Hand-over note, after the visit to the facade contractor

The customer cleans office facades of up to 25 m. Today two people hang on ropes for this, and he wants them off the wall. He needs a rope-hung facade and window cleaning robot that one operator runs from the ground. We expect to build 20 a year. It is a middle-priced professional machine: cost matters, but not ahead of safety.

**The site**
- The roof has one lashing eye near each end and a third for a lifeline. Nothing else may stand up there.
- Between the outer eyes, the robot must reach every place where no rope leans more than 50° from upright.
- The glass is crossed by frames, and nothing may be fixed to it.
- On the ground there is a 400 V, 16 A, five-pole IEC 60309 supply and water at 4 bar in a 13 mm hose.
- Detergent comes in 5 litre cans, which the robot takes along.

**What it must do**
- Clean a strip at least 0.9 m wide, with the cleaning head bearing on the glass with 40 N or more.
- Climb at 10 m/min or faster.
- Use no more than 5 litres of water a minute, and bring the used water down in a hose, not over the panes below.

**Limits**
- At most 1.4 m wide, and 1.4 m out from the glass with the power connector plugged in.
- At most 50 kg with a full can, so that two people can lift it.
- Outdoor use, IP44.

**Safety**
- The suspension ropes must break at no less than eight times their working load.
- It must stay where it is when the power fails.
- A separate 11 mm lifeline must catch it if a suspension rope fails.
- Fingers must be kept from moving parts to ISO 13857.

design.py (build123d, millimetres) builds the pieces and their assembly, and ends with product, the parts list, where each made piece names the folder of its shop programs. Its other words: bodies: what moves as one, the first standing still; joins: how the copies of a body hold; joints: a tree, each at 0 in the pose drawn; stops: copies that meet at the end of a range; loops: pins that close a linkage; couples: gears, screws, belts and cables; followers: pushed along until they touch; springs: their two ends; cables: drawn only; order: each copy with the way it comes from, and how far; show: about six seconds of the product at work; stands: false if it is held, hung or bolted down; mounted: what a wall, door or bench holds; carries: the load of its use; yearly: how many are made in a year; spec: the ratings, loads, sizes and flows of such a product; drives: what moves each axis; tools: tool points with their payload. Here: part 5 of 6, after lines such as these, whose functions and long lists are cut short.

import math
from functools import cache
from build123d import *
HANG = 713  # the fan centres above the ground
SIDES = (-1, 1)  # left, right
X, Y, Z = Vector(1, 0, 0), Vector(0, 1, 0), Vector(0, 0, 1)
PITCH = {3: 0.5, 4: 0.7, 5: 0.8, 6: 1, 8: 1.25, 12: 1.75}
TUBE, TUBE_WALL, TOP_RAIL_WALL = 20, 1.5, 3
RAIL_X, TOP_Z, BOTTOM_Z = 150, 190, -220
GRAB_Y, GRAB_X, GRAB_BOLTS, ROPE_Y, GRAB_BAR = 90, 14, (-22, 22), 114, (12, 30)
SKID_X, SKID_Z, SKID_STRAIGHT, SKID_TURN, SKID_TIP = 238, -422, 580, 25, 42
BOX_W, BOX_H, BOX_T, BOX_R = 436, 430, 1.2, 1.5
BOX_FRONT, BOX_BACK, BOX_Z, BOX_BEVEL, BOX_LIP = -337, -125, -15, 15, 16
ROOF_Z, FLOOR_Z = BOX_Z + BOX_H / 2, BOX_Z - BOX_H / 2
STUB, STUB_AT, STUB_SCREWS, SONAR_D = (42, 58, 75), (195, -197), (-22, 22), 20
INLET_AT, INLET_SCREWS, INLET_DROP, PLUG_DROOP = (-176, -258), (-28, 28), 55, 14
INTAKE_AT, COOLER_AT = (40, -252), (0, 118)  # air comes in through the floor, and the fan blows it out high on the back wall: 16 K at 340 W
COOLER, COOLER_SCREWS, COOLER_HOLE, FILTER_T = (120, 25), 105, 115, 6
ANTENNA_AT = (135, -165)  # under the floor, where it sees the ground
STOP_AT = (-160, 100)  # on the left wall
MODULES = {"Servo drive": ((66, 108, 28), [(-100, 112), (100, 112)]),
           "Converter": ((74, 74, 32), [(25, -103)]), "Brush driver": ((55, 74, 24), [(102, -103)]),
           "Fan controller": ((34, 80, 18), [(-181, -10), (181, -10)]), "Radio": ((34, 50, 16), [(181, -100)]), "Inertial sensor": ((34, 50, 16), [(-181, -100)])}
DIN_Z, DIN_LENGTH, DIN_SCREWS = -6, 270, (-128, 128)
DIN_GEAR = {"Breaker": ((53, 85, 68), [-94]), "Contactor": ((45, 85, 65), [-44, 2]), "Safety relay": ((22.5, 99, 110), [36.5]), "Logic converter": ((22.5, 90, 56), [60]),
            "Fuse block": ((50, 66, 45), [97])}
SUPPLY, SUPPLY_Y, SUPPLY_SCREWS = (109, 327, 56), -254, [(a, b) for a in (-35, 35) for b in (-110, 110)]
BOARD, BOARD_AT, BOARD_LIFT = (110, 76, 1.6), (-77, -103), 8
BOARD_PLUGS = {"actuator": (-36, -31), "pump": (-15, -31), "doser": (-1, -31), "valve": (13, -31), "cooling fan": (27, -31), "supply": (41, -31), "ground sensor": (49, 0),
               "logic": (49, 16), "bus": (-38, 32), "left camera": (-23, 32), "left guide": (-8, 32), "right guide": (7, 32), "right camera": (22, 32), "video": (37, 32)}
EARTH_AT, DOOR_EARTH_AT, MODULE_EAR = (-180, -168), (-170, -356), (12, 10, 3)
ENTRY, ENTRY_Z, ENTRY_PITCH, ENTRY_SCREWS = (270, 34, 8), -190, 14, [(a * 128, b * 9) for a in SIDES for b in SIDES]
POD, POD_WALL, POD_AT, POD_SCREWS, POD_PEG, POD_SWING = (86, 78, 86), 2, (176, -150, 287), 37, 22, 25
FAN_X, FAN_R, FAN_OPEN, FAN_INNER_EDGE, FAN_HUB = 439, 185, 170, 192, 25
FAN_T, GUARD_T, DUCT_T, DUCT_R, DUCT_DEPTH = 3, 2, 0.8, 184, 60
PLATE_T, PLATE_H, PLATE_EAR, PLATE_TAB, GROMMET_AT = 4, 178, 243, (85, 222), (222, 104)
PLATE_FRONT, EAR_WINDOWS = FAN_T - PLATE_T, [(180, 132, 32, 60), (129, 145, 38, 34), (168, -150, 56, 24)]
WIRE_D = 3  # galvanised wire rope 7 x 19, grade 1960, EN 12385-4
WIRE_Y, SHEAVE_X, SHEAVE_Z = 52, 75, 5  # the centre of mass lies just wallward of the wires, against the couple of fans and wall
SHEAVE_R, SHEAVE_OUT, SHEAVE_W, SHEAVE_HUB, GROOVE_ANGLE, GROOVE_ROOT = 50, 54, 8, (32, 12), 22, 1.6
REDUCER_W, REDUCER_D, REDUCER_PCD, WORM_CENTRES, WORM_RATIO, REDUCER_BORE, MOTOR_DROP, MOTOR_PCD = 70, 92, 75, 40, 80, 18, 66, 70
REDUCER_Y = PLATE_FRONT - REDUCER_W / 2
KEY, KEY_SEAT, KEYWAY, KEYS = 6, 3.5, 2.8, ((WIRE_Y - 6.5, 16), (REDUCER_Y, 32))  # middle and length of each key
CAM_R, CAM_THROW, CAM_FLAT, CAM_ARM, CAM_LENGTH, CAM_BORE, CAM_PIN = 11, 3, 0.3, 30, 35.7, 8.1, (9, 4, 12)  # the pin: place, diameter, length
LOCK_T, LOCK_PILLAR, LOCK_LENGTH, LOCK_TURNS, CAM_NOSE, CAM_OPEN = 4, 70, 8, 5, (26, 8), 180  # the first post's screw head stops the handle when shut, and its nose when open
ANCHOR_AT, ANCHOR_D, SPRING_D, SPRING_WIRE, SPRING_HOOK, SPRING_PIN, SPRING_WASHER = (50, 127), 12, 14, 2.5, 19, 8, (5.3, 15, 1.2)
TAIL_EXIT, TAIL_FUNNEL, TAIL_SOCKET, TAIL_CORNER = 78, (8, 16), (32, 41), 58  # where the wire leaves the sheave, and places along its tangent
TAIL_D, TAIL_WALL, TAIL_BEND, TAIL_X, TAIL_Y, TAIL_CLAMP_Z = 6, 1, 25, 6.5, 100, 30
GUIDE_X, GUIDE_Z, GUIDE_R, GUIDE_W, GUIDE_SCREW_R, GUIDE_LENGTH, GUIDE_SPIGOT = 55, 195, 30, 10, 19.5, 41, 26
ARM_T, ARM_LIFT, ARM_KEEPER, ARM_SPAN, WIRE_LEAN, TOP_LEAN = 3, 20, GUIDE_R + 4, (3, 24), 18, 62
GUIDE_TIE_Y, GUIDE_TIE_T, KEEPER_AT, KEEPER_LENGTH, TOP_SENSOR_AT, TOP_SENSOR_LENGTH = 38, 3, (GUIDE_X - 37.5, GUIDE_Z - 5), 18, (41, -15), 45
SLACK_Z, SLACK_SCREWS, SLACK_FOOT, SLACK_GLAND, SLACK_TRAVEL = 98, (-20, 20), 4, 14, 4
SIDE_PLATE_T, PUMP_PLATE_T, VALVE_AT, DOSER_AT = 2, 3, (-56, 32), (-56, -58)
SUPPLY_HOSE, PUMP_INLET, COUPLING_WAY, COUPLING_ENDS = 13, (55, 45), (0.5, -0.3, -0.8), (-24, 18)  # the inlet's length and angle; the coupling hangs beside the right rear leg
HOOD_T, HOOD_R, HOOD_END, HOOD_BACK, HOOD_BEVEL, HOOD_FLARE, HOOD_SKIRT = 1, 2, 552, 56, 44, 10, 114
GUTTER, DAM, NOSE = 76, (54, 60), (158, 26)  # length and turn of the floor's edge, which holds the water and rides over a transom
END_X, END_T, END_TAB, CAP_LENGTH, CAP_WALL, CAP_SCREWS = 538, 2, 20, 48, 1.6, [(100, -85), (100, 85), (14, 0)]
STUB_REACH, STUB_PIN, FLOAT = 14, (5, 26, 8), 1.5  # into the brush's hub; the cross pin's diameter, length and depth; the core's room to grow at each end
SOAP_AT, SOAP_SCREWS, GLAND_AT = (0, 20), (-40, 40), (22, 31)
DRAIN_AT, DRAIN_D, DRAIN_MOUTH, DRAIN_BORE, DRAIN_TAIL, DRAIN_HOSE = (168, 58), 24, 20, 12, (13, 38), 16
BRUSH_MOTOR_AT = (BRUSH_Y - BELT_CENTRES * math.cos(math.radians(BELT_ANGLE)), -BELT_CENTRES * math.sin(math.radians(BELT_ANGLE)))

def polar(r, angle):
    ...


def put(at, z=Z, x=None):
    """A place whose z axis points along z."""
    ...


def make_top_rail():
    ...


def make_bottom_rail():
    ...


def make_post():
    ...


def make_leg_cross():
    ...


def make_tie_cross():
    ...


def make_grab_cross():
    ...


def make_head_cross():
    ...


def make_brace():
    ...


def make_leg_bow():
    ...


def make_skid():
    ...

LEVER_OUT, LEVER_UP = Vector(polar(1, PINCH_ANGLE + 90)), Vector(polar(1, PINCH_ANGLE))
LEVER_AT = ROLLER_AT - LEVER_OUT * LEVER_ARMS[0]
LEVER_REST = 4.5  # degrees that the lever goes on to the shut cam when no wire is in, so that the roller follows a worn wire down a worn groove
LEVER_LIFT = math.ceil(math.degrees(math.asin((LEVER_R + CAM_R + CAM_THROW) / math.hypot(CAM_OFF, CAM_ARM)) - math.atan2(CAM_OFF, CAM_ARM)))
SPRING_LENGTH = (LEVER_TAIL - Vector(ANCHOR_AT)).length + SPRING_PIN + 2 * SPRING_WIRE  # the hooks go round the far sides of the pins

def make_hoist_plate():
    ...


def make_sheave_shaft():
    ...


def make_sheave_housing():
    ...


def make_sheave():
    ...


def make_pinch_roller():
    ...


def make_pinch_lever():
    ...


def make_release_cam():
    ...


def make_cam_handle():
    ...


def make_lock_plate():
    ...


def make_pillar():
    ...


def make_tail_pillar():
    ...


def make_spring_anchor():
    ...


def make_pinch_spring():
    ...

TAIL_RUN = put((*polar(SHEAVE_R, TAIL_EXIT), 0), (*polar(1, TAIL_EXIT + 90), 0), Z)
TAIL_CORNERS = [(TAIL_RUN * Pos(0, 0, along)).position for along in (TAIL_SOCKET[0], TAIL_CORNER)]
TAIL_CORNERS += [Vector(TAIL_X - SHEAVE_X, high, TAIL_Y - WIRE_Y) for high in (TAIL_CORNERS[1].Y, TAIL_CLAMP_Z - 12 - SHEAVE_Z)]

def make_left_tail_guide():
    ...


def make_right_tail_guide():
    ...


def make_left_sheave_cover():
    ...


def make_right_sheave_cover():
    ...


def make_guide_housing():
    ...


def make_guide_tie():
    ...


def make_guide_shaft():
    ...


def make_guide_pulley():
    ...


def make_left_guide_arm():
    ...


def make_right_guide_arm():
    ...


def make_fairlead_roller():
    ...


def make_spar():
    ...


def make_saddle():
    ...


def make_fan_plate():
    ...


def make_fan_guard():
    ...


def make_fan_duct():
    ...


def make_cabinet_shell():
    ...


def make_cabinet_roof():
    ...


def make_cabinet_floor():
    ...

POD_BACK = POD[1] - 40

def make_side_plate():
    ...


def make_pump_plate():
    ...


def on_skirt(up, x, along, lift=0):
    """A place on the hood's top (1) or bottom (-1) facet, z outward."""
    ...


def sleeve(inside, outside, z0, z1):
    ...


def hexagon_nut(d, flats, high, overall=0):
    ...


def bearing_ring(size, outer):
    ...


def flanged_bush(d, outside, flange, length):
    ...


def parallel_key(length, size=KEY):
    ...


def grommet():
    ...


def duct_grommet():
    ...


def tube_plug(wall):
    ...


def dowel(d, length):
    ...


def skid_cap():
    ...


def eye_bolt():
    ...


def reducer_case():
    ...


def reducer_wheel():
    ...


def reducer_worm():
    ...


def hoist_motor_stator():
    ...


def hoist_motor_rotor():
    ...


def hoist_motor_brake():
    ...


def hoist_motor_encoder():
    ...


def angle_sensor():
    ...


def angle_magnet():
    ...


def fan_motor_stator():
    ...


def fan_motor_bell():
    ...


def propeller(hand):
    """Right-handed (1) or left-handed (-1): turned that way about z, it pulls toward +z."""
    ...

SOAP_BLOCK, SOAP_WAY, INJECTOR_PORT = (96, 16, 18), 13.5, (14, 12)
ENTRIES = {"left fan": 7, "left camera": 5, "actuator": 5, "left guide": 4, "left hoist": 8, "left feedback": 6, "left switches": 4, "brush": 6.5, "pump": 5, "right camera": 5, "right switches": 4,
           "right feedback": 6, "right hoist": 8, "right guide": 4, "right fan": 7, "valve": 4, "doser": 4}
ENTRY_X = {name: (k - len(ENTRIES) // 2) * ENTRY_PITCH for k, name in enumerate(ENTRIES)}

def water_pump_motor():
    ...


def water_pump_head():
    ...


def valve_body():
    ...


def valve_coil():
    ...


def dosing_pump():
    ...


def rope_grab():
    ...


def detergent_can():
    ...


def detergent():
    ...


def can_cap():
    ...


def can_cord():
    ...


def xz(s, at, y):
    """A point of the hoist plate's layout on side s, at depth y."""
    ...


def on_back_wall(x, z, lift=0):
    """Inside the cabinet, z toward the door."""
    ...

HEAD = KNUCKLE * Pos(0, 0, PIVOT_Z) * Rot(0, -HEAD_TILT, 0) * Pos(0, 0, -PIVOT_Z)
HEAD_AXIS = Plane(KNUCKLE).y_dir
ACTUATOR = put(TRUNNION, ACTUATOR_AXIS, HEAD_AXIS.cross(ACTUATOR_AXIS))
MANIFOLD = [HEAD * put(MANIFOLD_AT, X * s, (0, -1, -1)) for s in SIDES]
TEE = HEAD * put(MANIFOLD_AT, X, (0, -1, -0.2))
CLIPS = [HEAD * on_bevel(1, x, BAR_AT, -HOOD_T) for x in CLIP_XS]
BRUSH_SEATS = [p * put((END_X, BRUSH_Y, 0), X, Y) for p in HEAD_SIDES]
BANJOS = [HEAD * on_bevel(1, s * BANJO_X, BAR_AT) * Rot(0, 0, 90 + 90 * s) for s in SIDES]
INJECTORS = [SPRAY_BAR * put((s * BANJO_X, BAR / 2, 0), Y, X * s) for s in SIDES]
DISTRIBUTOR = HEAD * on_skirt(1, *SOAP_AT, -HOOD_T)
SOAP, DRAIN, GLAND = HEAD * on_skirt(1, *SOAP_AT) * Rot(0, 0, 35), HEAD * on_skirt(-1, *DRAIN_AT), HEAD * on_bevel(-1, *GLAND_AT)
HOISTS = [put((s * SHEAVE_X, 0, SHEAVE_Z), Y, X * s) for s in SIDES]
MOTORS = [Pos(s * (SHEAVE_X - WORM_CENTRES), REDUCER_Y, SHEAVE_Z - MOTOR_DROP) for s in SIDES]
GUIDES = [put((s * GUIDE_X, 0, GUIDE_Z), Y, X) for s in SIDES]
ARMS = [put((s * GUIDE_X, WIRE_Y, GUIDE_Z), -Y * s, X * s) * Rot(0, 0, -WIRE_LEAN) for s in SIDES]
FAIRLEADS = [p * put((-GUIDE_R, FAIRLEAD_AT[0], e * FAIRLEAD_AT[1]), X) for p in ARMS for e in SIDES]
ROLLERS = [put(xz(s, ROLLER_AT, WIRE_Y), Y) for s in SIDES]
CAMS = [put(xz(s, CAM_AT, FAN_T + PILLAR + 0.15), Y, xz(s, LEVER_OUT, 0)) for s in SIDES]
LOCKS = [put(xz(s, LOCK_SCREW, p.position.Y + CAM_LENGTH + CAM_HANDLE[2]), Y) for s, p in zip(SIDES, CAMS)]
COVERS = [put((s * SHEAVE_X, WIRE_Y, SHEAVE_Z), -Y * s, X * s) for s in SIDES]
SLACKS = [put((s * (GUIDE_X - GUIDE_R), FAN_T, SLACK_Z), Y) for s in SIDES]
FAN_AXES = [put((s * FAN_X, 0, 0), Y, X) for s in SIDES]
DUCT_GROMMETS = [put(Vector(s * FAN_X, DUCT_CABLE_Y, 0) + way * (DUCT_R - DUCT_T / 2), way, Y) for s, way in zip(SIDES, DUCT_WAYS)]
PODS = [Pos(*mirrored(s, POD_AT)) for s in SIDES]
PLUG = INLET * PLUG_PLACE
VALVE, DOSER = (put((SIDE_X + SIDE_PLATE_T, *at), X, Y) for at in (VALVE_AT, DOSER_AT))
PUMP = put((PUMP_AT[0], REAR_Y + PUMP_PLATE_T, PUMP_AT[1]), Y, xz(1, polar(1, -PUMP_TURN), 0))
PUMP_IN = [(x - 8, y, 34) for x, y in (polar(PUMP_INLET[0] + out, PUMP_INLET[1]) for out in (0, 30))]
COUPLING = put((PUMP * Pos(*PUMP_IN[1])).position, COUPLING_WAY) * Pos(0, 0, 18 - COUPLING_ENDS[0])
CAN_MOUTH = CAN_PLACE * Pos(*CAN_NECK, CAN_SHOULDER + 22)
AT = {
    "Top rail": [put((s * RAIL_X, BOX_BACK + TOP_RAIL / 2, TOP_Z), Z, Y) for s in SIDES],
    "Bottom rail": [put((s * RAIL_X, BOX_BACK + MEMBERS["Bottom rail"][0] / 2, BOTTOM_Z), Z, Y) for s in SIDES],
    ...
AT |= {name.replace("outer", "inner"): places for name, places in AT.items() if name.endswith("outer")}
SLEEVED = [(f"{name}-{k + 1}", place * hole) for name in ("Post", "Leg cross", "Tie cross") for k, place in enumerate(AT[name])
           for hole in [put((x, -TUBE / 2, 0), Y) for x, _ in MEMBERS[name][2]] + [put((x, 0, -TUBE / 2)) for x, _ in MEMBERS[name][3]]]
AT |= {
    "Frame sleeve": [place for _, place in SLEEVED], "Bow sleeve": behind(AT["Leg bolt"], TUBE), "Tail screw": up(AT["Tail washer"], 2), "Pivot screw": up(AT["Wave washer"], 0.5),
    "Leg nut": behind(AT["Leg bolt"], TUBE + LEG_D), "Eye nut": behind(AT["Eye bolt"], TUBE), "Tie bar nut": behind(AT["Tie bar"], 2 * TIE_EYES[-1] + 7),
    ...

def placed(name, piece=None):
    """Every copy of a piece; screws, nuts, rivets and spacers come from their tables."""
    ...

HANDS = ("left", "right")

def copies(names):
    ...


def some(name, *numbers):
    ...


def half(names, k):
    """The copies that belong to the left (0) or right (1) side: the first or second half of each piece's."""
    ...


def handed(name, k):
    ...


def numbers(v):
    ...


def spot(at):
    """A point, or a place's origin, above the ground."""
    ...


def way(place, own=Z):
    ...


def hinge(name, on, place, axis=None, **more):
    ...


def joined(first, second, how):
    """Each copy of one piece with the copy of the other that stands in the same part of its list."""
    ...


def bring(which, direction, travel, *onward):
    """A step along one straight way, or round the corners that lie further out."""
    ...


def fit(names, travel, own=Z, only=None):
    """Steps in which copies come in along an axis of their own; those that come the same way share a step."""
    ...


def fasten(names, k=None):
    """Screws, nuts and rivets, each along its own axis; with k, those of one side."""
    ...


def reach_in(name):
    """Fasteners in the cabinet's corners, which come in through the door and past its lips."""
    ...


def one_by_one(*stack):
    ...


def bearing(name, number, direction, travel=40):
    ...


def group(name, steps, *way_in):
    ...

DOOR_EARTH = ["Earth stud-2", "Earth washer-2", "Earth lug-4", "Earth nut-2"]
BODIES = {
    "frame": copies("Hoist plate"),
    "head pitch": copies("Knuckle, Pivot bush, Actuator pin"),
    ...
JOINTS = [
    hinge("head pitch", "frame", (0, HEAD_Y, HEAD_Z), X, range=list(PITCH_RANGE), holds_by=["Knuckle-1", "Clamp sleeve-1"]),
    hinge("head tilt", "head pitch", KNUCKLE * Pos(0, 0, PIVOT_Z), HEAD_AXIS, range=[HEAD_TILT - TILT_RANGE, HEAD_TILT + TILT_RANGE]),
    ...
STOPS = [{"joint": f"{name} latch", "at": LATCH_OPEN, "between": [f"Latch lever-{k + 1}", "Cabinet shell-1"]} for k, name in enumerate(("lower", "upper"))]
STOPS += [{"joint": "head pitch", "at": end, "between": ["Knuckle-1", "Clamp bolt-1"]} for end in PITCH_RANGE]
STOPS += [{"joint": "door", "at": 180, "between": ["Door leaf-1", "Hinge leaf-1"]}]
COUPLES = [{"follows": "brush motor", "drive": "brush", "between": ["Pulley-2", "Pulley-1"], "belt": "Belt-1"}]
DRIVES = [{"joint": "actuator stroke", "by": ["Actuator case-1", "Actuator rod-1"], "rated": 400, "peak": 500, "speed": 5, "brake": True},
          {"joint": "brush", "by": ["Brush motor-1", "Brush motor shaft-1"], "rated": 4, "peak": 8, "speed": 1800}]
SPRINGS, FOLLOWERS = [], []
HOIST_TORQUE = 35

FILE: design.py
for k, (s, hand) in enumerate(zip(SIDES, HANDS)):
    n = k + 1
    BODIES |= {
        f"{hand} hoist": half("Sheave, Sheave shaft, Sheave key, Reducer key, Reducer wheel, Sheave bearing inner", k) + some("Shaft washer", n, n + 2) + some("Shaft screw", n, n + 2),
        f"{hand} worm": half("Hoist rotor, Reducer worm", k),
        f"{hand} pinch lever": half("Pinch lever, Lever bush, Spring post, Spring washer, Spring screw, Spring nut, Lever screw, Lever nut, Roller spacer, Roller bearing inner", k),
        f"{hand} pinch roller": half("Pinch roller, Roller bearing outer", k),
        f"{hand} release": half("Release cam, Cam pin, Cam handle", k), f"{hand} lock": half("Lock screw", k),
        f"{hand} slack plunger": half("Slack plunger", k), f"{hand} slack roller": half("Slack roller", k),
        f"{hand} guide": half("Guide shaft, Guide bearing inner, Arm spacer, Arm screw, Angle magnet, Fairlead bearing inner, Fairlead spacer, Fairlead screw, Fairlead nut", k) + handed("guide arm", k),
        **{f"fairlead {m}": [f"Fairlead roller-{m}", f"Fairlead bearing outer-{m}"] for m in (2 * n - 1, 2 * n)},
        f"{hand} guide pulley": [f"Guide pulley-{n}", f"Guide bearing outer-{3 * n}"],
        f"{hand} fan": half("Fan bell, Propeller nut", k) + handed("propeller", k),
        f"{hand} camera": half("Camera housing, Pivot insert, Thumb screw, Wave washer, Pivot screw, Swing stop, Camera lid, Camera, Camera screw, Lid screw", k),
    }
    JOINTS += [
        hinge(f"{hand} hoist", "frame", HOISTS[k], -Y * s), hinge(f"{hand} worm", "frame", MOTORS[k]),
        hinge(f"{hand} pinch lever", "frame", xz(s, LEVER_AT, WIRE_Y), Y * s, range=[-LEVER_REST, LEVER_LIFT], holds_by="load"),  # its two springs press it on the wire
        hinge(f"{hand} pinch roller", f"{hand} pinch lever", ROLLERS[k]),
        hinge(f"{hand} release", "frame", CAMS[k], -Y * s, range=[0, CAM_OPEN], holds_by=[f"Lock screw-{n}", f"Lock plate-{n}"], after={f"{hand} lock": 360 * LOCK_TURNS}),
        hinge(f"{hand} lock", f"{hand} release", LOCKS[k], type="screw", pitch=PITCH[5], range=[0, 360 * LOCK_LENGTH / PITCH[5]], comes_out=True),
        {"name": f"{hand} slack plunger", "type": "slide", "on": "frame", "moves": f"{hand} slack plunger", "at": spot(SLACKS[k]), "axis": [0, 1, 0], "range": [-1, SLACK_TRAVEL], "holds_by": "load"},
        hinge(f"{hand} slack roller", f"{hand} slack plunger", AT["Slack roller"][k]),
        hinge(f"{hand} guide", "frame", GUIDES[k], Y * s, range=[-WIRE_LEAN, 60 - WIRE_LEAN], holds_by="load"),  # the wire leads it; at 60 degrees the controller stops the climb
        hinge(f"{hand} guide pulley", f"{hand} guide", GUIDES[k] * Pos(0, 0, WIRE_Y)),
        *[hinge(f"fairlead {m}", f"{hand} guide", FAIRLEADS[m - 1]) for m in (2 * n - 1, 2 * n)],
        hinge(f"{hand} fan", "frame", FAN_AXES[k], Y * s),
        hinge(f"{hand} camera", "frame", PODS[k], X, range=[-POD_SWING, POD_SWING], holds_by=[f"Camera housing-{n}", f"Camera bracket-{n}"]),
    ]
    FOLLOWERS += [{"joint": f"{hand} pinch lever", "between": [f"Pinch lever-{2 * n}", f"Release cam-{n}"], "toward": -1}]
    STOPS += [{"joint": f"{hand} release", "at": end, "between": [f"Cam handle-{n}", f"Lock plate screw-{2 * n - 1}"]} for end in (0, CAM_OPEN)]
    STOPS += [{"joint": f"{hand} slack plunger", "at": end, "between": [f"Slack plunger-{n}", f"Slack switch-{n}"]} for end in (-1, SLACK_TRAVEL)]
    STOPS += [{"joint": f"{hand} camera", "at": e * POD_SWING, "between": [f"Swing stop-{n}", f"Camera bracket-{n}"]} for e in SIDES]
    COUPLES += [{"follows": f"{hand} worm", "drive": f"{hand} hoist", "ratio": WORM_RATIO, "between": [f"Reducer worm-{n}", f"Reducer wheel-{n}"], "unit": True}]
    DRIVES += [{"joint": f"{hand} hoist", "by": [f"Hoist stator-{n}", f"Hoist rotor-{n}"], "rated": HOIST_TORQUE, "peak": 50, "speed": 225, "brake": True},
               {"joint": f"{hand} fan", "by": [f"Fan stator-{n}", f"Fan bell-{n}"], "rated": 0.8, "peak": 1.1, "speed": 54000}]  # 36 N each in free air and 24 N between the grilles, at 0.7 N m, blowing away from the wall
    for m in (2 * n - 1, 2 * n):
        start = AT["Pinch spring"][m - 1]
        SPRINGS += [{"copy": f"Pinch spring-{m}", "from": ["frame", spot(start)], "to": [f"{hand} pinch lever", spot(start * Pos(0, 0, SPRING_LENGTH))]}]

# The welds are TIG fillets; the frame and the landing gear are coated after them.
JOINS = [[f"{member}-{k + 1}", f"{rail}-{k % 2 + 1}", "weld"] for member in ("Post", "Brace") for k in range(len(AT[member])) for rail in ("Top rail", "Bottom rail")]
JOINS += [[cross, rail, "weld"] for crosses, rails in (("Leg cross", "Bottom rail"), ("Tie cross, Head cross", "Top rail"), ("Leg bow", "Skid"), ("Cabinet roof, Cabinet floor", "Cabinet shell"),
                                                       ("Door top, Door bottom", "Door")) for cross in copies(crosses) for rail in copies(rails)]
JOINS += [[f"Frame sleeve-{k + 1}", member, "weld"] for k, (member, _) in enumerate(SLEEVED)] + joined("Bow sleeve", "Leg bow", "weld")
JOINS += joined("Idle end plate, Drive end plate", "Hood", "weld") + joined("Spray bar cap", "Spray bar", "glue")  # solvent cement
JOINS += [["Rail plug-1", "Top rail-1", "press"], ["Rail plug-2", "Top rail-2", "press"], ["Bottom plug-1", "Bottom rail-1", "press"]]
JOINS += [join for pair in (("Skid cap", "Skid"), ("Sheave bearing inner", "Sheave shaft"), ("Lever bush", "Pinch lever"), ("Cam pin", "Release cam"), ("Cam pin", "Cam handle"),
                            ("Guide bearing inner", "Guide shaft"), ("Board standoff", "Cabinet shell"),
                            ("Module nut", "Cabinet shell"), ("Pivot bush", "Knuckle"), ("Rib nut", "Hood rib"), ("Clip nut", "Bar clip"),
                            ("Brush bearing inner", "Idle stub, Drive stub"), ("Stub pin", "Idle stub, Drive stub"),
                            ("Brush seal", "Brush housing"), ("Rod cap", "Cross rod")) for join in joined(*pair, "press")]
JOINS += joined("Pivot insert", "Camera housing", "press")  # melted in
JOINS += joined("Connector body", "Power inlet", "press")  # plugged in, and kept by the hook of its sprung lid
JOINS += [join for pair in (("Long pipe", "Manifold tee"), ("Long pipe", "Check valve"), ("Short pipe", "Check valve"), ("Short pipe", "Pipe adaptor"), ("Stem tube", "Pipe adaptor"), ("Stem tube", "Banjo"))
          for join in joined(*pair, "press")]  # pushed in: each fitting seals by an O-ring and grips its pipe by a toothed collet
JOINS += joined("End nut", "Idle end plate, Drive end plate", "press") + joined(", ".join(DIN_GEAR), "Mounting rail", "snap")
JOINS += [join for pair in (("Roller bearing outer", "Pinch roller"), ("Fairlead bearing outer", "Fairlead roller"), ("Sheave bearing outer", "Sheave housing"), ("Actuator pin", "Knuckle"))
          for join in joined(*pair, "glue")]  # retaining compound, as on the guides' rings
JOINS += [[f"Guide bearing outer-{3 * k + n + 1}", f"{seat}-{k + 1}", "glue"] for k in range(2) for n, seat in enumerate(("Guide housing", "Guide housing", "Guide pulley"))]
JOINS += [*joined("Brush bearing outer", "Brush housing", "glue"), *joined("Left tail guide, Right tail guide", "Left sheave cover, Right sheave cover", "glue")]
JOINS += [[gasket, wall, "glue"] for gasket in copies("Door gasket") for wall in copies("Cabinet shell")] + joined("Ground sensor", "Sensor stub", "glue")
JOINS += [["Can cord-1", "Leg cross-1", "tie"], ["Can cord-1", "Can-1", "tie"]]
JOINS += [[saddle, f"Spar-{k % 2 + 1}", "clamp"] for k, saddle in enumerate(copies("Saddle"))]
JOINS += joined("Drain clip, Supply clip", "Drain fitting, Hose coupling", "clamp")  # the hoses under their clips aren't drawn

HEAD_X = way(HEAD, X)


def hoist_steps(k):
    n, s = k + 1, SIDES[k]
    drive = [{"put": half("Reducer case, Reducer wheel, Reducer worm", k)}, bring(half("Hoist stator, Hoist rotor, Hoist brake, Hoist encoder", k), -Z, 40), *fasten("Hoist motor screw", k)]
    shaft = [{"put": half("Sheave shaft", k)}, bearing("Sheave bearing", n, -Y, 110), bring(half("Sheave housing", k), -Y, 110), bring(half("Reducer key, Sheave key", k), X * s, 10)]
    roller = [{"put": half("Pinch roller", k)}, bearing("Roller bearing", n, -Y)]
    lever = [{"put": some("Pinch lever", 2 * n - 1)}, *fasten("Lever screw", k), bring(some("Roller spacer", 2 * n - 1) + some("Spring post", 3 * n - 1), Y, 25), *group(f"roller {n}", roller, Y, 25),
             bring(some("Roller spacer", 2 * n), Y, 25), bring(some("Pinch lever", 2 * n), Y, 25), *fasten("Lever bush, Lever nut", k),
             bring(some("Spring post", 3 * n), Y, 10), bring(some("Spring washer", 2 * n), Y, 10), *fasten("Spring screw", k),
             bring(some("Spring post", 3 * n - 2), -Y, 25), bring(some("Spring washer", 2 * n - 1), -Y, 25), *fasten("Spring nut", k)]
    lock = [{"put": half("Lock plate", k)}, bring(half("Lock sensor", k), -Y, 10), *fit("", 45, only=half("Lock sensor nut", k))]
    cam = [{"put": half("Release cam", k)}, *fasten("Cam pin", k), bring(half("Cam handle", k), Y, 10)]
    cover = [{"put": handed("sheave cover", k)}, bring(handed("tail guide", k), way(COVERS[k] * TAIL_RUN), 20)]
    return [*group(f"shaft {n}", shaft, Y, 80), *fasten("Holding screw", k), *group(f"drive {n}", drive, -Y, 130), *fasten("Housing screw", k), bring(half("Sheave", k), Y, 25),
            *fit("", 6, only=some("Shaft washer", n, n + 2)), *fit("", 16, only=some("Shaft screw", n, n + 2)),
            bring(half("Slack switch, Slack plunger, Slack roller", k), Y, 20), *fasten("Switch screw", k),
            *group(f"lever {n}", lever, xz(s, LEVER_UP, 0), 9, Y * 30), *fasten("Lever pin", k), *fit("", 14, Y, half("Pinch spring", k)),
            *group(f"cover {n}", cover, Y, 70), *fasten("Cover screw", k),
            bring(half("Lock pillar", k), Y, 80), *fasten("Lock foot screw", k), *group(f"lock {n}", lock, Y, 50), *fasten("Lock plate screw", k), *group(f"cam {n}", cam, Y, 40), bring(half("Cam axle", k), Y, 55),
            *fasten("Lock screw", k)]


def guide_steps(k):
    n = k + 1
    guide = [{"put": half("Guide housing", k)}, bearing("Guide bearing", 3 * n - 2, -Y), bearing("Guide bearing", 3 * n - 1, Y), bring(half("Guide shaft", k), Y, 50), *fasten("Angle magnet", k)]
    return [*group(f"guide {n}", guide, Y, 20), bring(half("Angle sensor", k), -Y, 15), *fasten("Sensor screw", k)]


def arm_steps(k):
    n = k + 1
    pulley, arm = [{"put": half("Guide pulley", k)}, bearing("Guide bearing", 3 * n, Y)], [{"put": handed("guide arm", k)}]
    for m in (2 * n - 1, 2 * n):
        out = way(FAIRLEADS[m - 1])
        roller = [{"put": some("Fairlead roller", m)}, bearing("Fairlead bearing", m, out), bring(some("Fairlead screw", m), out, 20), bring(some("Fairlead spacer", m), -out, 15)]
        arm += group(f"fairlead roller {m}", roller, out, 15)
    return [*group(f"pulley {n}", pulley, Y, 30), bring(half("Arm spacer", k), Y, 20), *group(f"arm {n}", [*arm, *fasten("Fairlead nut", k)], Y, 50), *fasten("Arm screw", k)]


def fan_steps(k):
    duct = [{"put": half("Fan duct", k)}, bring(half("Duct grommet", k), -Y, 20)]
    steps = [{"put": half("Fan plate", k)}, bring(half("Fan stator, Fan bell", k), Y, 20), *fasten("Fan motor screw", k), bring(handed("propeller", k), Y, 25),
             *fasten("Propeller nut", k), bring(half("Fan pillar", k), Y, 10), *fasten("Rim screw", k), *group(f"duct {k + 1}", duct, Y, 70), bring(half("Fan guard", k), Y, 10), *fasten("Guard screw", k)]
    return group(f"fan {k + 1}", steps, -Y, 80)


def camera_steps(k):
    lid = [{"put": half("Camera lid", k)}, bring(half("Camera", k), -Y, 10), *fasten("Camera screw", k)]
    steps = [{"put": half("Camera housing", k)}, *fasten("Pivot insert", k), *group(f"camera {k + 1}", lid, Y, 50), *fasten("Lid screw", k)]
    return [*group(f"camera housing {k + 1}", steps, Z, 70), *fasten("Wave washer, Pivot screw, Thumb screw, Swing stop", k)]


def manifold_steps(k):
    out = way(MANIFOLD[k])
    return [bring(which, out, 25) for which in (half("Long pipe", k), half("Check valve", k) + some("Valve collet", k + 1, k + 3), half("Short pipe", k), half("Pipe adaptor, Adaptor collet", k),
                                                half("Stem tube", k), half("Banjo", k))]


def clip_steps(k):
    clip = [{"put": some("Bar clip", k + 1)}, *fit("", 10, only=some("Clip nut", 2 * k + 1, 2 * k + 2))]
    return group(f"clip {k + 1}", clip, -way(CLIPS[k]), 25, HEAD_AXIS * 160)


def rib_steps(k):
    """Each rib goes in over the dam with its foot first, and is then stood up."""
    turn = {"at": spot(HEAD * on_skirt(-1, 0, GUTTER - 4, -HOOD_T)), "axis": numbers(HEAD_X), "angle": -35}
    return [{"group": f"rib {k + 1}", "steps": [{"put": half("Hood rib", k)}, *fasten("Rib nut", k)]}, {"put": [f"@rib {k + 1}"], "turn": turn, "path": [numbers(way(HEAD, (0, *polar(60, DAM[1] - HOOD_FLARE)))), numbers(HEAD_AXIS * 160)]}]


def brush_bearing_steps(k):
    """Housing, seal, bearing and stub are put together on the bench, and go on and off as one."""
    out = way(BRUSH_SEATS[k])
    stub = [{"put": copies(("Idle stub", "Drive stub")[k])}, bearing("Brush bearing", k + 1, out, 50)]
    housing = [{"put": half("Brush housing", k)}, bring(half("Brush seal", k), -out, 10), *group(f"stub {k + 1}", stub, out, 50), *fit("", 30, only=half("Stub pin", k))]
    return [*group(f"brush housing {k + 1}", housing, out, 55), *fasten("Brush housing screw", k)]


LEG_STEPS = [{"put": copies("Leg bow")}, *fit("Bow sleeve", 30), bring(["Skid-1"], (-1, 0, -2), 30), bring(["Skid-2"], (1, 0, -2), 30), *fasten("Skid cap")]
FRAME_STEPS = [{"put": copies("Bottom rail")}, bring(copies("Leg cross"), Z, 30), bring(copies("Post, Brace"), Z, 30), bring(copies("Top rail"), Z, 30), bring(copies("Tie cross, Head cross"), Z, 30),
               *fasten("Frame sleeve"), *group("landing gear", LEG_STEPS, -Z, 30), *fasten("Leg bolt, Leg nut, Rail plug, Bottom plug"),
               {"put": ["Hoist plate-1"], "turn": {"at": spot((0, FAN_T, -PLATE_H)), "axis": [1, 0, 0], "angle": -15}, "path": [[0, 0, -30], [450, 0, 0]]}, *fasten("Plate bolt, Plate nut, Grommet")]
CABINET_STEPS = [{"put": copies("Cabinet shell")}, bring(copies("Cabinet roof"), Z, 30), bring(copies("Cabinet floor"), -Z, 30), *fit("Board standoff", 12, -Z),
                 bring(copies("Entry plate, Entry cover"), Y, 10), *fasten("Entry screw, Module nut"),
                 *one_by_one("Earth stud-1", "Earth washer-1", *some("Earth lug", 1, 2, 3), "Earth nut-1"),
                 bring(copies("Camera bracket"), Z, 10), *fasten("Bracket screw"), *reach_in("Bracket nut"),
                 bring(copies("Power inlet"), -Z, 10), *reach_in("Inlet screw"), *fit("Sensor grommet", 10),
                 *group("ground sensor", [{"put": copies("Sensor stub")}, *fit("Ground sensor", 30)], -Z, 10), *reach_in("Stub screw"),
                 *fit("Stop button", 50), {"put": copies("Stop button nut"), "path": [[50, 0, 0], [0, -240, 0]]},
                 bring(copies("Mounting rail"), -Y, 230), *fasten("Rail screw, Rail nut"), bring(copies(", ".join(DIN_GEAR)), -Y, 230),
                 bring(copies(", ".join(MODULES)), -Y, 230), *fasten("Module screw"), bring(copies("Controller board"), -Y, 230), *fasten("Board screw"),
                 bring(copies("Cooling fan"), -Y, 230), *fit("Air filter", 10, -Z), *fasten("Cooling fan screw, Cooling fan nut, Intake screw, Intake nut, Antenna, Antenna nut"),
                 bring(copies("Latch base, Latch lever"), X, 10)]
BELT_STEPS = [{"put": copies("Pulley")}, {"put": copies("Belt"), "in_place": "wound"}]  # both pulleys go on with the belt round them
HEAD_STEPS = [{"put": copies("Hood")},
              *[step for k, plate in enumerate(("Idle end plate", "Drive end plate"))
                for step in group(plate.lower(), [{"put": copies(plate)}, *fasten("End nut", k)], HEAD_X * SIDES[k], 30)],
              *group("spray bar", [{"put": copies("Spray bar")}, *fasten("Spray bar cap, Nozzle, Injector")], HEAD_AXIS, 180),
              *[step for k in range(len(CLIPS)) for step in clip_steps(k)], *fasten("Clip screw"),
              *rib_steps(0), *rib_steps(1), *fasten("Rib rivet"),
              bring(copies("Back plate"), -HEAD_AXIS, 10), *fasten("Back plate screw, Fold screw"), *fit("Head pivot", 10), *fasten("Flange screw"),
              bring(copies("Actuator case, Actuator collar, Actuator motor, Actuator rod"), -HEAD_AXIS, 15), bring(copies("Actuator strap"), -HEAD_AXIS, 70), *fasten("Strap screw, Strap nut"),
              *fit("", 10, only=some("Banjo seal", 1, 2)), *group("manifold", [{"put": copies("Manifold tee, Tee collet")}, *manifold_steps(0), *manifold_steps(1)], way(BANJOS[0]), 20),
              *fit("", 10, only=some("Banjo seal", 3, 4)), *fit("Banjo bolt", 42),
              *fit("Distributor", 35, -Z), bring(copies("Drain fitting"), -way(DRAIN), 90, HEAD_AXIS * 120),
              *fasten("Distributor washer, Distributor screw, Detergent elbow, Drain nut, Drain clip, Gland, Bulkhead nut"),
              bring(copies("Brush motor, Brush motor shaft"), -HEAD_X, 55, way(HEAD) * 20, HEAD_AXIS * 170), *fasten("Brush motor screw"), *brush_bearing_steps(1),
              *fit("Pulley key", 10), *group("belt drive", BELT_STEPS, HEAD_X, 35), *fasten("Pulley screw"), bring(copies("Brush"), -HEAD_X, STUB_REACH + 1, HEAD_AXIS * 130), *brush_bearing_steps(0),
              *fit("Splash lip", 10), *fit("Clamp strip", 10), *fasten("Lip rivet"), *fit("End cap", 55), *fasten("Cap screw")]
ORDER = [
    *FRAME_STEPS,
    *group("valve plate", [{"put": copies("Side plate")}, bring(copies("Valve body, Valve coil"), X, 10), bring(copies("Dosing pump"), X, 10), *fasten("Side screw")], X, 10), *fasten("Side bolt, Side nut"),
    bring(copies("Pillar, Spring anchor, Tail pillar"), Y, 10), *fasten("Pillar screw"), *hoist_steps(0), *hoist_steps(1), *fasten("Tail washer, Tail screw"), *guide_steps(0), *guide_steps(1),
    *group("guide tie", [{"put": copies("Guide tie")}, *fasten("Top sensor"), *fit("Top sensor nut", 35), *fasten("Wire keeper, Keeper screw"), bring(copies("Tie spacer"), -Y, 45)], Y, 80),
    *arm_steps(0), *arm_steps(1), *fit("Eye bolt", 35), *fasten("Eye nut, Tie bar, Tie bar nut"),
    *group("rope grab", [{"put": copies("Grab cross")}, *fit("Rope grab", 10), *fasten("Grab screw")], Y, 40, -Z * 50, X * 420), *fasten("Grab bolt, Grab nut"),
    *group("pump", [{"put": copies("Pump plate")}, bring(copies("Pump motor, Pump head"), Y, 10), *fasten("Pump head screw, Pump screw")], Y, 10), *fasten("Pump bolt, Pump nut"),
    bring(copies("Spar"), X, 600), *[bring(some("Saddle", n, n + 1), X * SIDES[(n - 1) // 4 % 2], 100) for n in range(1, len(AT["Saddle"]), 2)], *fan_steps(0), *fan_steps(1), *fasten("Saddle screw"),
    *group("cabinet", CABINET_STEPS, -Y, 30), *fasten("Cabinet bolt"), bring(copies("Cabinet nut"), Y, 14, -X * 450),
    {"put": copies("Power supply"), "path": [[20, 0, 0], [0, -150, 0]]}, *fasten("Supply screw"), bring(copies("Door gasket"), -Y, 10),
    *group("door", [{"put": copies("Door")}, bring(copies("Door top"), Z, 10), bring(copies("Door bottom"), -Z, 10), *one_by_one(*DOOR_EARTH)], -Y, 10),
    bring(copies("Hinge leaf, Door leaf"), -X, 10), bring(copies("Latch keeper"), X, 10), *fasten("Wall rivet, Door rivet"),
    *camera_steps(0), *camera_steps(1),
    bring(copies("Head post"), Z, 10), *fasten("Post washer, Post screw"), *[{"put": [f"Clamp sleeve-{k + 1}"], "path": [[-22 * s, 0, 0], [0, 0, 70]]} for k, s in enumerate(SIDES)],
    *group("knuckle", [{"put": copies("Knuckle")}, *fasten("Pivot bush"), *fit("Actuator pin", 20)], Z, 100), bring(copies("Cross rod"), X, 150), *fasten("Rod screw, Rod cap, Clamp bolt, Clamp nut"),
    *group("head", HEAD_STEPS, HEAD_AXIS, 145),
    *fasten("Pivot washer, Pivot nut"),
    bring(copies("Connector body, Connector collar, Connector gland, Connector lid"), way(PLUG), 40),
    *group("hose coupling", [{"put": copies("Hose coupling")}, *fasten("Supply clip")], way(COUPLING), 15),
    bring(copies("Can, Can cap, Detergent"), -Z, 20), {"put": copies("Can cord"), "in_place": "tied"},
]


# ---------------------------------------------------------------- cables, hoses and ropes
# They are tied to the frame every 150 mm, and the lines that hang run on to the roof or the ground

def on(body, place, *points):
    """Corners of a cable's way that move with a body."""
    return [(body, (place * Pos(*p)).position) for p in points]


def lay(d, finish, *corners, bend=3.3):
    """A cable along straight runs, with a bend of so many diameters at each corner."""
    bodies, points = zip(*[c if isinstance(tuple(c)[0], str) else ("frame", Vector(c)) for c in corners])
    runs = [b - a for a, b in zip(points, points[1:])]
    wanted = [0, *[bend * d * math.tan(math.radians(a.get_angle(b) / 2)) for a, b in zip(runs, runs[1:])], 0]
    through = []
    for k, run in enumerate(runs):
        share = min(1, run.length / max(wanted[k] + wanted[k + 1], 0.001))
        start, end = points[k] + run.normalized() * (wanted[k] * share), points[k + 1] - run.normalized() * (wanted[k + 1] * share)
        ends = [(bodies[k], start), (bodies[k + 1], end)] if (end - start).length > 1 else [(bodies[k + (k == len(runs) - 1)], end if k else start)]
        through += [[body, spot(p), numbers(run.normalized())] for body, p in ends]
    return {"d": d, "finish": finish, "through": through}


def terminal(name, k=0, across=0, top=False):
    """Where a cable leaves a unit on the cabinet's back wall."""
    if name in MODULES:
        (_, h, d), spots = MODULES[name]
        return on_back_wall(spots[k][0] + across, spots[k][1] - h / 2 + 6, d - 4).position
    if name in DIN_GEAR:
        (_, h, d), xs = DIN_GEAR[name]
        return on_back_wall(xs[k] + across, DIN_Z + (h / 2 - 4.5) * (1 if top else -1), 0.7 * d).position
    return (AT["Controller board"][0] * Pos(*BOARD_PLUGS[name], BOARD[2])).position


def off_wall(point, depth):
    """From a terminal toward the door, to the depth at which its cable runs."""
    return [point, (point.X, -depth, point.Z)]


def supply_terminal(y):
    x, z = BOX_T - BOX_W / 2 + SUPPLY[2] - 14, BOX_Z - SUPPLY[1] / 2 + 10
    return [(x, y, z), (x + 60, y, z)]


def lug(k, body="frame"):
    return on(body, AT["Earth lug"][k], (38, 0, 2.8), (11, 0, 2.8))


def link(d, start, end, depth, finish="black rubber"):
    return lay(d, finish, *off_wall(start, depth), *off_wall(end, depth)[::-1])


def feed(name, start, depth, y, *corners):
    """From a terminal through the entry plate to depth y behind the cabinet, and on to what it serves."""
    x = ENTRY_X[name]
    return lay(ENTRIES[name], "black rubber", *off_wall(start, depth), (x, -depth, ENTRY_Z), (x, y, ENTRY_Z), *corners)


def wire_rope(k):
    """From the roof through the fairlead, past the slack switch, round the sheave, through the tail guide and down."""
    s, arm = SIDES[k], f"{HANDS[k]} guide"
    down, touch = -way(ARMS[k], Y), (ARMS[k] * Pos(-GUIDE_R, 0, 0)).position
    through = [(arm, touch - down * 560, down), (arm, touch - down * 20, down), ("frame", (s * (GUIDE_X - GUIDE_R), WIRE_Y, GUIDE_Z), -Z)]
    through += [("frame", xz(s, Vector(SHEAVE_X, SHEAVE_Z) + Vector(polar(SHEAVE_R, a)), WIRE_Y), xz(s, polar(1, a + 90), 0)) for a in range(180, 360 + TAIL_EXIT, 30)]
    corners = [(s * (SHEAVE_X + p.X), WIRE_Y + p.Z, SHEAVE_Z + p.Y) for p in (TAIL_RUN.position, *TAIL_CORNERS[1:3])]
    rope = lay(WIRE_D, "zinc steel", *corners, (s * TAIL_X, TAIL_Y, GROUND), bend=(TAIL_BEND - 1) / WIRE_D)
    return rope | {"through": [[body, spot(p), numbers(heading)] for body, p, heading in through] + rope["through"]}


def coil(centre, axis, r, turns, rise, start=0):
    """Corners of a few turns about an axis."""
    place = put(centre, axis)
    return [(place * Pos(*polar(r * math.sqrt(2), start + 90 * k), rise * (k / 4 - turns / 2))).position for k in range(int(4 * turns) + 1)]


GROUND, OVER_FRAME = 6 - HANG, TOP_Z + TUBE / 2 + 7
CAMERA_LOOPS = (268, 312)


def side_cables(k):
    s, hand = SIDES[k], HANDS[k]
    motor, fan, x = MOTORS[k].position, Vector(s * FAN_X, FAN_T + 4, 0), {name: ENTRY_X[f"{hand} {name}"] for name in ("hoist", "feedback", "guide", "fan", "camera", "switches")}
    gland, sensor, lock = (SLACKS[k] * Pos(0, 0, -10)).position, AT["Top sensor"][k].position, AT["Lock sensor"][k].position
    return [
        feed(f"{hand} hoist", terminal("Servo drive", k, s * 19), 216, -88, motor + (0, -38, -88), motor + (0, -38, -62)),
        feed(f"{hand} feedback", terminal("Servo drive", k, s * 11), 205 + 40 * k, REDUCER_Y - 40),
        feed(f"{hand} switches", terminal("Servo drive", k, -s * 3), 197 + 83 * k, -92, (x["switches"], -92, SLACK_Z - 3), gland + (s * 3, 0, -3)),
        lay(4, "black rubber", sensor, sensor - Y * 44, gland + (0, -22, 3), gland + Z * 3),
        lay(4, "black rubber", lock, lock - Y * 62, gland + (s * 22, -22, 0), gland + (s * 4, -16, 2), gland + (s * 4, 0, 2)),
        feed(f"{hand} guide", terminal(f"{hand} guide"), 186 - 6 * k, -82, (x["guide"], -82, 110), (s * GUIDE_X, -36, 160), (s * GUIDE_X, -36, GUIDE_Z), (s * GUIDE_X, PLATE_FRONT - 13, GUIDE_Z)),
        feed(f"{hand} fan", terminal("Fan controller", k, -s * 6), 172, -86, (x["fan"], -86, GROMMET_AT[1]), xz(s, GROMMET_AT, -86), xz(s, GROMMET_AT, 34),
             *on("frame", DUCT_GROMMETS[k], (0, 0, 30), (0, 0, -16)), fan - X * (s * 120), fan - X * (s * 24)),
        feed(f"{hand} camera", terminal(f"{hand} camera"), 194 - 26 * k, -97, (x["camera"], -97, 160), (s * (CAMERA_LOOPS[k] - 45), -92, 164), (s * CAMERA_LOOPS[k], -92, 240), (s * 240, -98, 262),
             (s * POD_AT[0], -100, 220), *on(f"{hand} camera", PODS[k], (0, -22, -66), (0, -22, 0), (0, POD_BACK - 42, 0))),
        link(6, terminal("Fuse block", 0, s * 6, True), terminal("Servo drive", k, s * 3), 248 - 8 * k, "red rubber"),
        link(6, terminal("Fuse block", 0, s * 16), terminal("Fan controller", k, s * 6), 188, "red rubber") if k else
        lay(6, "red rubber", *off_wall(terminal("Fuse block", 0, -16), 256), (-105, -256, -75), (-140, -180, -60), *off_wall(terminal("Fan controller", 0, -6), 172)[::-1]),
        link(4, terminal("Safety relay", 0, s * 5, True), terminal("Contactor", k, 14, True), 262 - 6 * k),
        link(4, terminal("Safety relay", 0, s * 9, True), terminal("Servo drive", k, -s * 15), 268, "yellow rubber"),
        link(4, terminal("Logic converter", 0, s * 5, True), terminal("Servo drive", k, -s * 9), 228 + 28 * (1 - k), "red rubber"),
        lay(4, "#3fa9ec rubber", *on("head tilt", DISTRIBUTOR, *[(s * (SOAP_BLOCK[0] / 2 + out), 0, -SOAP_WAY) for out in (-10, 20)]),
            *on("head tilt", INJECTORS[k], *[(-out, 0, INJECTOR_PORT[1]) for out in (130, INJECTOR_PORT[0] - 8)])),
        wire_rope(k),
    ]


BUS = [(("bus",), ("Inertial sensor", 0, 10), 160), (("Inertial sensor", 0, -8), ("Fan controller", 0, -11), 162), (("Fan controller", 0, 0), ("Servo drive", 0, -26.5), 176),
       (("Servo drive", 0, 24), ("Servo drive", 1, -24), 172), (("Servo drive", 1, 26.5), ("Fan controller", 1, 0), 176), (("Fan controller", 1, 11), ("Radio", 0, 11), 162), (("Radio", 0, -5), ("Brush driver", 0, 18), 170)]
PUMP_OUT = [(-8, -43, 34), (-8, -95, 34)]

CABLES = [
    *side_cables(0), *side_cables(1),
    lay(10, "black rubber", (INLET_AT[0] + 20, INLET_AT[1] - 2.5, FLOOR_Z - 30), (INLET_AT[0] + 20, INLET_AT[1] - 2.5, -208), (-120, INLET_AT[1] - 2.5, -170), *off_wall(terminal("Breaker"), 2.5 - INLET_AT[1])[::-1]),
    lay(9, "black rubber", *off_wall(terminal("Breaker", 0, -15, True), 288), *supply_terminal(-288)[::-1]),
    lay(9, "red rubber", *supply_terminal(-272), *off_wall(terminal("Contactor", 0, -8), 272)[::-1]),
    lay(5, "red rubber", *supply_terminal(-232), (20, -232, -100), *off_wall(terminal("Logic converter", 0, -7), 232)[::-1]),
    lay(4, "green rubber", (INLET_AT[0] + 20, INLET_AT[1] + 5, FLOOR_Z - 30), (INLET_AT[0] + 20, INLET_AT[1] + 5, -193), *lug(0)),
    lay(4, "green rubber", supply_terminal(-214)[0], (-140, -214, EARTH_AT[1]), *lug(1)),
    lay(4, "green rubber", *lug(2)[::-1], (-150, -180, -140), (-150, -358, -140), (-120, -358, -60), *on("door", Location(), (-70, -358, -130)), *lug(3, "door")),
    link(7, terminal("Contactor", 0, -12, True), terminal("Contactor", 1, -10, True), 226, "red rubber"),
    link(7, terminal("Contactor", 1, 0), terminal("Fuse block", 0, 0), 268, "red rubber"),
    lay(9, "black rubber", *supply_terminal(-248), (-40, -248, -150), *off_wall(terminal("Fuse block", 0, -18, True), 248)[::-1]),
    link(5, terminal("Converter", 0, -8), terminal("supply"), 176, "red rubber"),

    link(5, terminal("Converter", 0, 22), terminal("Brush driver", 0, -18), 176, "red rubber"),
    link(5, terminal("Fuse block", 0, -8), terminal("Converter", 0, 8), 196, "red rubber"),
    link(4, terminal("Logic converter", 0, 7), terminal("Safety relay", 0, -6), 246, "red rubber"),
    lay(4, "red rubber", *off_wall(terminal("Logic converter"), 186), (40, -186, -85), *off_wall(terminal("logic"), 186)[::-1]),
    lay(4, "black rubber", *off_wall((AT["Radio"][0] * Pos(0, 8, MODULES["Radio"][0][2])).position, 180), (*ANTENNA_AT, -180), (*ANTENNA_AT, FLOOR_Z + 4)),
    link(4, terminal("Safety relay", 0, 6), terminal("Radio", 0, -10), 252),
    link(4, terminal("Safety relay", 0, 0), terminal("Brush driver", 0, 6), 260),
    link(4, terminal("video"), terminal("Radio", 0, 3), 200),
    lay(4, "yellow rubber", (45 - BOX_W / 2, *STOP_AT), (-140, *STOP_AT), (-140, -275, STOP_AT[1]), *off_wall(terminal("Safety relay", 0, 0, True), 275)[::-1]),
    link(3, terminal("cooling fan"), on_back_wall(*COOLER_AT, COOLER[1]).position, 222),
    lay(4, "black rubber", *off_wall(terminal("ground sensor"), -STUB_AT[1]), (*STUB_AT, -170), (*STUB_AT, FLOOR_Z - STUB[2] + 24)),
    *[link(4, terminal(*a), terminal(*b), depth, "violet rubber") for a, b, depth in BUS],
    feed("actuator", terminal("actuator"), 160, -97, (ENTRY_X["actuator"], -97, 60), (-112, -45, 130), (-120, -16, 160), (-120, -16, OVER_FRAME), (-120, 300, OVER_FRAME), (-60, 410, 240),
         *on("actuator swing", ACTUATOR, (50, 0, -70), (50, 0, -208), (0, 0, -208), (0, 0, -181))),
    feed("brush", terminal("Brush driver", 0, -6), 188, -84, (ENTRY_X["brush"], -84, 120), (-104, -46, 140), (-110, -25, OVER_FRAME), (-110, 200, OVER_FRAME),
         (GLAND_AT[0], 410, OVER_FRAME), (GLAND_AT[0], 480, 215),
         *on("head tilt", GLAND, (0, 0, 50), (0, 0, -38)), *on("head tilt", HEAD, (150, 31, -70), (260, 31, -70), (350, *BRUSH_MOTOR_AT), (END_X - END_T - 140, *BRUSH_MOTOR_AT))),
    feed("pump", terminal("pump"), 166, 30, (-28, 80, ENTRY_Z), (-28, 150, ENTRY_Z), (-8, 195, -170), *on("frame", PUMP, (-170, 0, 32), (-126, 0, 32))),
    feed("valve", terminal("valve"), 206, -98, (120, -98, -106), (218, -98, -106), (218, -98, 100), *on("frame", VALVE, (0, 72, 56), (0, 44, 56))),
    feed("doser", terminal("doser"), 182, -84, (120, -84, -150), (188, -92, -140), *on("frame", DOSER, (-36, 0, 26), (-16, 0, 26))),
    # Mains cord: it hangs in a bight, and is wound round the left skid so that the connector carries no weight
    lay(10, "black rubber", *on("frame", PLUG, (0, 0, 165), (0, 0, 235)), (-200, -380, -470), (-222, -290, -590), (-215, -290, GROUND), (-150, -270, GROUND), (-178, -265, -560), (-205, -262, -389), (-271, -256, -389),
        (-250, -250, -540), (-184, -244, -540), (-205, -238, -389), (-271, -232, -389), (-235, -230, -560), (-190, -250, GROUND)),
    # Water: supply hose, pump to valve, valve to manifold, and the hood's drain
    lay(SUPPLY_HOSE, "#dfe3ea rubber", *on("frame", COUPLING, *[(0, 0, COUPLING_ENDS[1] + out) for out in (0, 25)]), (262, 110, -420), (262, 100, -480), (275, 100, GROUND)),
    lay(SUPPLY_HOSE, "#dfe3ea rubber", *on("frame", PUMP, *PUMP_IN), *on("frame", COUPLING, (0, 0, COUPLING_ENDS[0] + 14))),
    lay(12, "#dfe3ea rubber", *on("frame", PUMP, *PUMP_OUT), (180, 70, -42), *on("frame", VALVE, (0, -74, 18), (0, -35, 18))),
    lay(12, "white rubber", *on("frame", VALVE, (0, 35, 18), (0, OVER_FRAME + 6 - VALVE_AT[1], 18)), (100, 150, OVER_FRAME + 6), (4, 372, OVER_FRAME + 6), (2, 372, 400),
        *on("head tilt", TEE, (85, 0, 0), (20, 0, 0))),
    lay(DRAIN_HOSE, "#cfdcef rubber", *on("head tilt", DRAIN, (0, 0, DRAIN_TAIL[1]), (0, 0, 84)), (185, 560, 20), (40, 230, -110), (-60, 60, -170), (-60, 0, -270), (-70, -120, -300), (-165, -165, -410), (-190, -170, GROUND)),
    # Detergent: can to dosing pump, and on to the distributor, whose two tubes lead it into the spray water
    lay(6, "#3fa9ec rubber", *on("frame", CAN_MOUTH, (0, 0, -240), (0, 0, 50)), (-100, -96, -300), (-100, -96, -262), (216, -90, -255), *on("frame", DOSER, (-12, -100, 54), (-12, -36, 54))),
    lay(6, "#3fa9ec rubber", *on("frame", DOSER, (12, -36, 54), (12, -62, 54)), (128, -42, -120), (128, -42, 150), (114, -22, OVER_FRAME), (110, 86, OVER_FRAME), (-12, 362, OVER_FRAME), (-14, 364, 410),
        *on("head tilt", SOAP, (-62, 0, 11), (-22, 0, 11))),
    lay(5, "#5aa9ec rubber", (276, 84, -470), *coil((250, 100, SKID_Z), Y, 26, 2, 12), (240, 120, -500), bend=4),
    # Lifeline through the rope grab, and the tag line that is knotted to the tie cross
    lay(11, "white cord", (GRAB_X, ROPE_Y, 740), (GRAB_X, ROPE_Y, GROUND)),
    lay(11, "white cord", *coil((-136, -50, 246), X, 22, 2.5, 15, 45), *coil((-140, -50, 246), (0.4, 0, 1), 30, 1.5, 18, 200), (-122, -36, 215), (-126, -36, 170), (-128, -36, -195), (-60, 20, -290), (-60, 70, -440), (-97, 70, GROUND), bend=2),
]

if __name__ == "__main__":
    assembly = Compound(children=[
        *placed("Top rail", make_top_rail()),  # Top rail
        *placed("Bottom rail", make_bottom_rail()),  # Bottom rail
        *placed("Post", make_post()),  # Post
        *placed("Brace", make_brace()),  # Brace
        *placed("Leg cross", make_leg_cross()),  # Leg cross
        *placed("Tie cross", make_tie_cross()),  # Tie cross
        *placed("Grab cross", make_grab_cross()),  # Grab cross
        *placed("Grab bolt"),  # Grab bolt
        *placed("Grab nut"),  # Grab nut
        *placed("Head cross", make_head_cross()),  # Head cross
        *placed("Rail plug", tube_plug(TOP_RAIL_WALL)),  # Rail plug
        *placed("Bottom plug", tube_plug(TUBE_WALL)),  # Bottom plug
        *placed("Leg bow", make_leg_bow()),  # Leg bow
        *placed("Skid", make_skid()),  # Skid
        *placed("Skid cap", skid_cap()),  # Skid cap
        *placed("Leg bolt"),  # Leg bolt
        *placed("Eye bolt", eye_bolt()),  # Eye bolt
        *placed("Tie bar"),  # Tie bar
        *placed("Rope grab", rope_grab()),  # Rope grab
        *placed("Grab screw"),  # Grab screw
        *placed("Hoist plate", make_hoist_plate()),  # Hoist plate
        *placed("Plate bolt"),  # Plate bolt
        *placed("Grommet", grommet()),  # Grommet
        *placed("Reducer case", reducer_case()),  # Reducer case
        *placed("Reducer wheel", reducer_wheel()),  # Reducer wheel
        *placed("Reducer worm", reducer_worm()),  # Reducer worm
        *placed("Hoist stator", hoist_motor_stator()),  # Hoist stator
        *placed("Hoist rotor", hoist_motor_rotor()),  # Hoist rotor
        *placed("Hoist brake", hoist_motor_brake()),  # Hoist brake
        *placed("Hoist encoder", hoist_motor_encoder()),  # Hoist encoder
        *placed("Hoist motor screw"),  # Hoist motor screw
        *placed("Sheave shaft", make_sheave_shaft()),  # Sheave shaft
        *placed("Sheave housing", make_sheave_housing()),  # Sheave housing
        *placed("Sheave bearing outer", bearing_ring("6004", True)),  # Sheave bearing outer
        *placed("Housing screw"),  # Housing screw
        *placed("Holding screw"),  # Holding screw
        *placed("Sheave key", parallel_key(KEYS[0][1])),  # Sheave key
        *placed("Reducer key", parallel_key(KEYS[1][1])),  # Reducer key
        *placed("Sheave", make_sheave()),  # Sheave
        *placed("Shaft washer", sleeve(6.4, 26, 0, 2)),  # Shaft washer
        *placed("Pillar", make_pillar()),  # Pillar
        *placed("Pinch lever", make_pinch_lever()),  # Pinch lever
        *placed("Lever bush", flanged_bush(8, 10, 15, 5.5)),  # Lever bush
        *placed("Lever pin"),  # Lever pin
        *placed("Spring anchor", make_spring_anchor()),  # Spring anchor
        *placed("Spring post"),  # Spring post
        *placed("Spring washer", sleeve(*SPRING_WASHER[:2], 0, SPRING_WASHER[2])),  # Spring washer
        *placed("Spring screw"),  # Spring screw
        *placed("Spring nut"),  # Spring nut
        *placed("Pinch spring", make_pinch_spring()),  # Pinch spring
        *placed("Pinch roller", make_pinch_roller()),  # Pinch roller
        *placed("Roller bearing outer", bearing_ring("625", True)),  # Roller bearing outer
        *placed("Roller spacer"),  # Roller spacer
        *placed("Lever screw"),  # Lever screw
        *placed("Lever nut"),  # Lever nut
        *placed("Release cam", make_release_cam()),  # Release cam
        *placed("Cam pin", dowel(*CAM_PIN[1:])),  # Cam pin
        *placed("Cam handle", make_cam_handle()),  # Cam handle
        *placed("Cam axle"),  # Cam axle
        *placed("Lock screw"),  # Lock screw
        *placed("Lock plate", make_lock_plate()),  # Lock plate
        *placed("Lock pillar", hexagon_nut(4, 8, LOCK_PILLAR)),  # Lock pillar
        *placed("Lock foot screw"),  # Lock foot screw
        *placed("Lock plate screw"),  # Lock plate screw
        *placed("Lock sensor", dowel(8, TOP_SENSOR_LENGTH)),  # Lock sensor
        *placed("Lock sensor nut", hexagon_nut(8, 13, 4)),  # Lock sensor nut
        *placed("Left tail guide", make_left_tail_guide()),  # Left tail guide
        *placed("Right tail guide", make_right_tail_guide()),  # Right tail guide
        *placed("Tail pillar", make_tail_pillar()),  # Tail pillar
        *placed("Tail washer", sleeve(6.4, 26, 0, 2)),  # Tail washer
        *placed("Left sheave cover", make_left_sheave_cover()),  # Left sheave cover
        *placed("Right sheave cover", make_right_sheave_cover()),  # Right sheave cover
        *placed("Cover screw"),  # Cover screw
        *placed("Guide housing", make_guide_housing()),  # Guide housing
        *placed("Guide shaft", make_guide_shaft()),  # Guide shaft
        *placed("Guide bearing outer", bearing_ring("6900", True)),  # Guide bearing outer
        *placed("Guide pulley", make_guide_pulley()),  # Guide pulley
        *placed("Arm spacer"),  # Arm spacer
        *placed("Left guide arm", make_left_guide_arm()),  # Left guide arm
        *placed("Right guide arm", make_right_guide_arm()),  # Right guide arm
        *placed("Fairlead roller", make_fairlead_roller()),  # Fairlead roller
        *placed("Fairlead bearing outer", bearing_ring("624", True)),  # Fairlead bearing outer
        *placed("Fairlead bearing inner", bearing_ring("624", False)),  # Fairlead bearing inner
        *placed("Fairlead spacer"),  # Fairlead spacer
        *placed("Fairlead screw"),  # Fairlead screw
        *placed("Fairlead nut"),  # Fairlead nut
        *placed("Guide tie", make_guide_tie()),  # Guide tie
        *placed("Tie spacer"),  # Tie spacer
        *placed("Wire keeper"),  # Wire keeper
        *placed("Keeper screw"),  # Keeper screw
        *placed("Top sensor", dowel(8, TOP_SENSOR_LENGTH)),  # Top sensor
        *placed("Top sensor nut", hexagon_nut(8, 13, 4)),  # Top sensor nut
        *placed("Arm screw"),  # Arm screw
        *placed("Angle magnet", angle_magnet()),  # Angle magnet
        *placed("Angle sensor", angle_sensor()),  # Angle sensor
        *placed("Spar", make_spar()),  # Spar
        *placed("Saddle", make_saddle()),  # Saddle
        *placed("Saddle screw"),  # Saddle screw
        *placed("Fan plate", make_fan_plate()),  # Fan plate
        *placed("Fan duct", make_fan_duct()),  # Fan duct
        *placed("Duct grommet", duct_grommet()),  # Duct grommet
        *placed("Fan guard", make_fan_guard()),  # Fan guard
        *placed("Fan pillar", hexagon_nut(4, 7, DUCT_DEPTH)),  # Fan pillar
        *placed("Rim screw"),  # Rim screw
        *placed("Guard screw"),  # Guard screw
        *placed("Fan stator", fan_motor_stator()),  # Fan stator
        *placed("Fan bell", fan_motor_bell()),  # Fan bell
        *placed("Fan motor screw"),  # Fan motor screw
        *placed("Left propeller", propeller(-1)),  # Left propeller
        *placed("Right propeller", propeller(1)),  # Right propeller
        *placed("Propeller nut"),  # Propeller nut
        *placed("Side plate", make_side_plate()),  # Side plate
        *placed("Side bolt"),  # Side bolt
        *placed("Side screw"),  # Side screw
        *placed("Valve body", valve_body()),  # Valve body
        *placed("Valve coil", valve_coil()),  # Valve coil
        *placed("Dosing pump", dosing_pump()),  # Dosing pump
        *placed("Pump plate", make_pump_plate()),  # Pump plate
        *placed("Pump motor", water_pump_motor()),  # Pump motor
        *placed("Pump head", water_pump_head()),  # Pump head
        *placed("Pump head screw"),  # Pump head screw
        *placed("Pump screw"),  # Pump screw
        *placed("Pump bolt"),  # Pump bolt
        *placed("Can", detergent_can()),  # Can
        *placed("Detergent", detergent()),  # Detergent
        *placed("Can cap", can_cap()),  # Can cap
        *placed("Can cord", can_cord()),  # Can cord
        *placed("Cabinet shell", make_cabinet_shell()),  # Cabinet shell
        *placed("Cabinet roof", make_cabinet_roof()),  # Cabinet roof
        *placed("Cabinet floor", make_cabinet_floor()),  # Cabinet floor
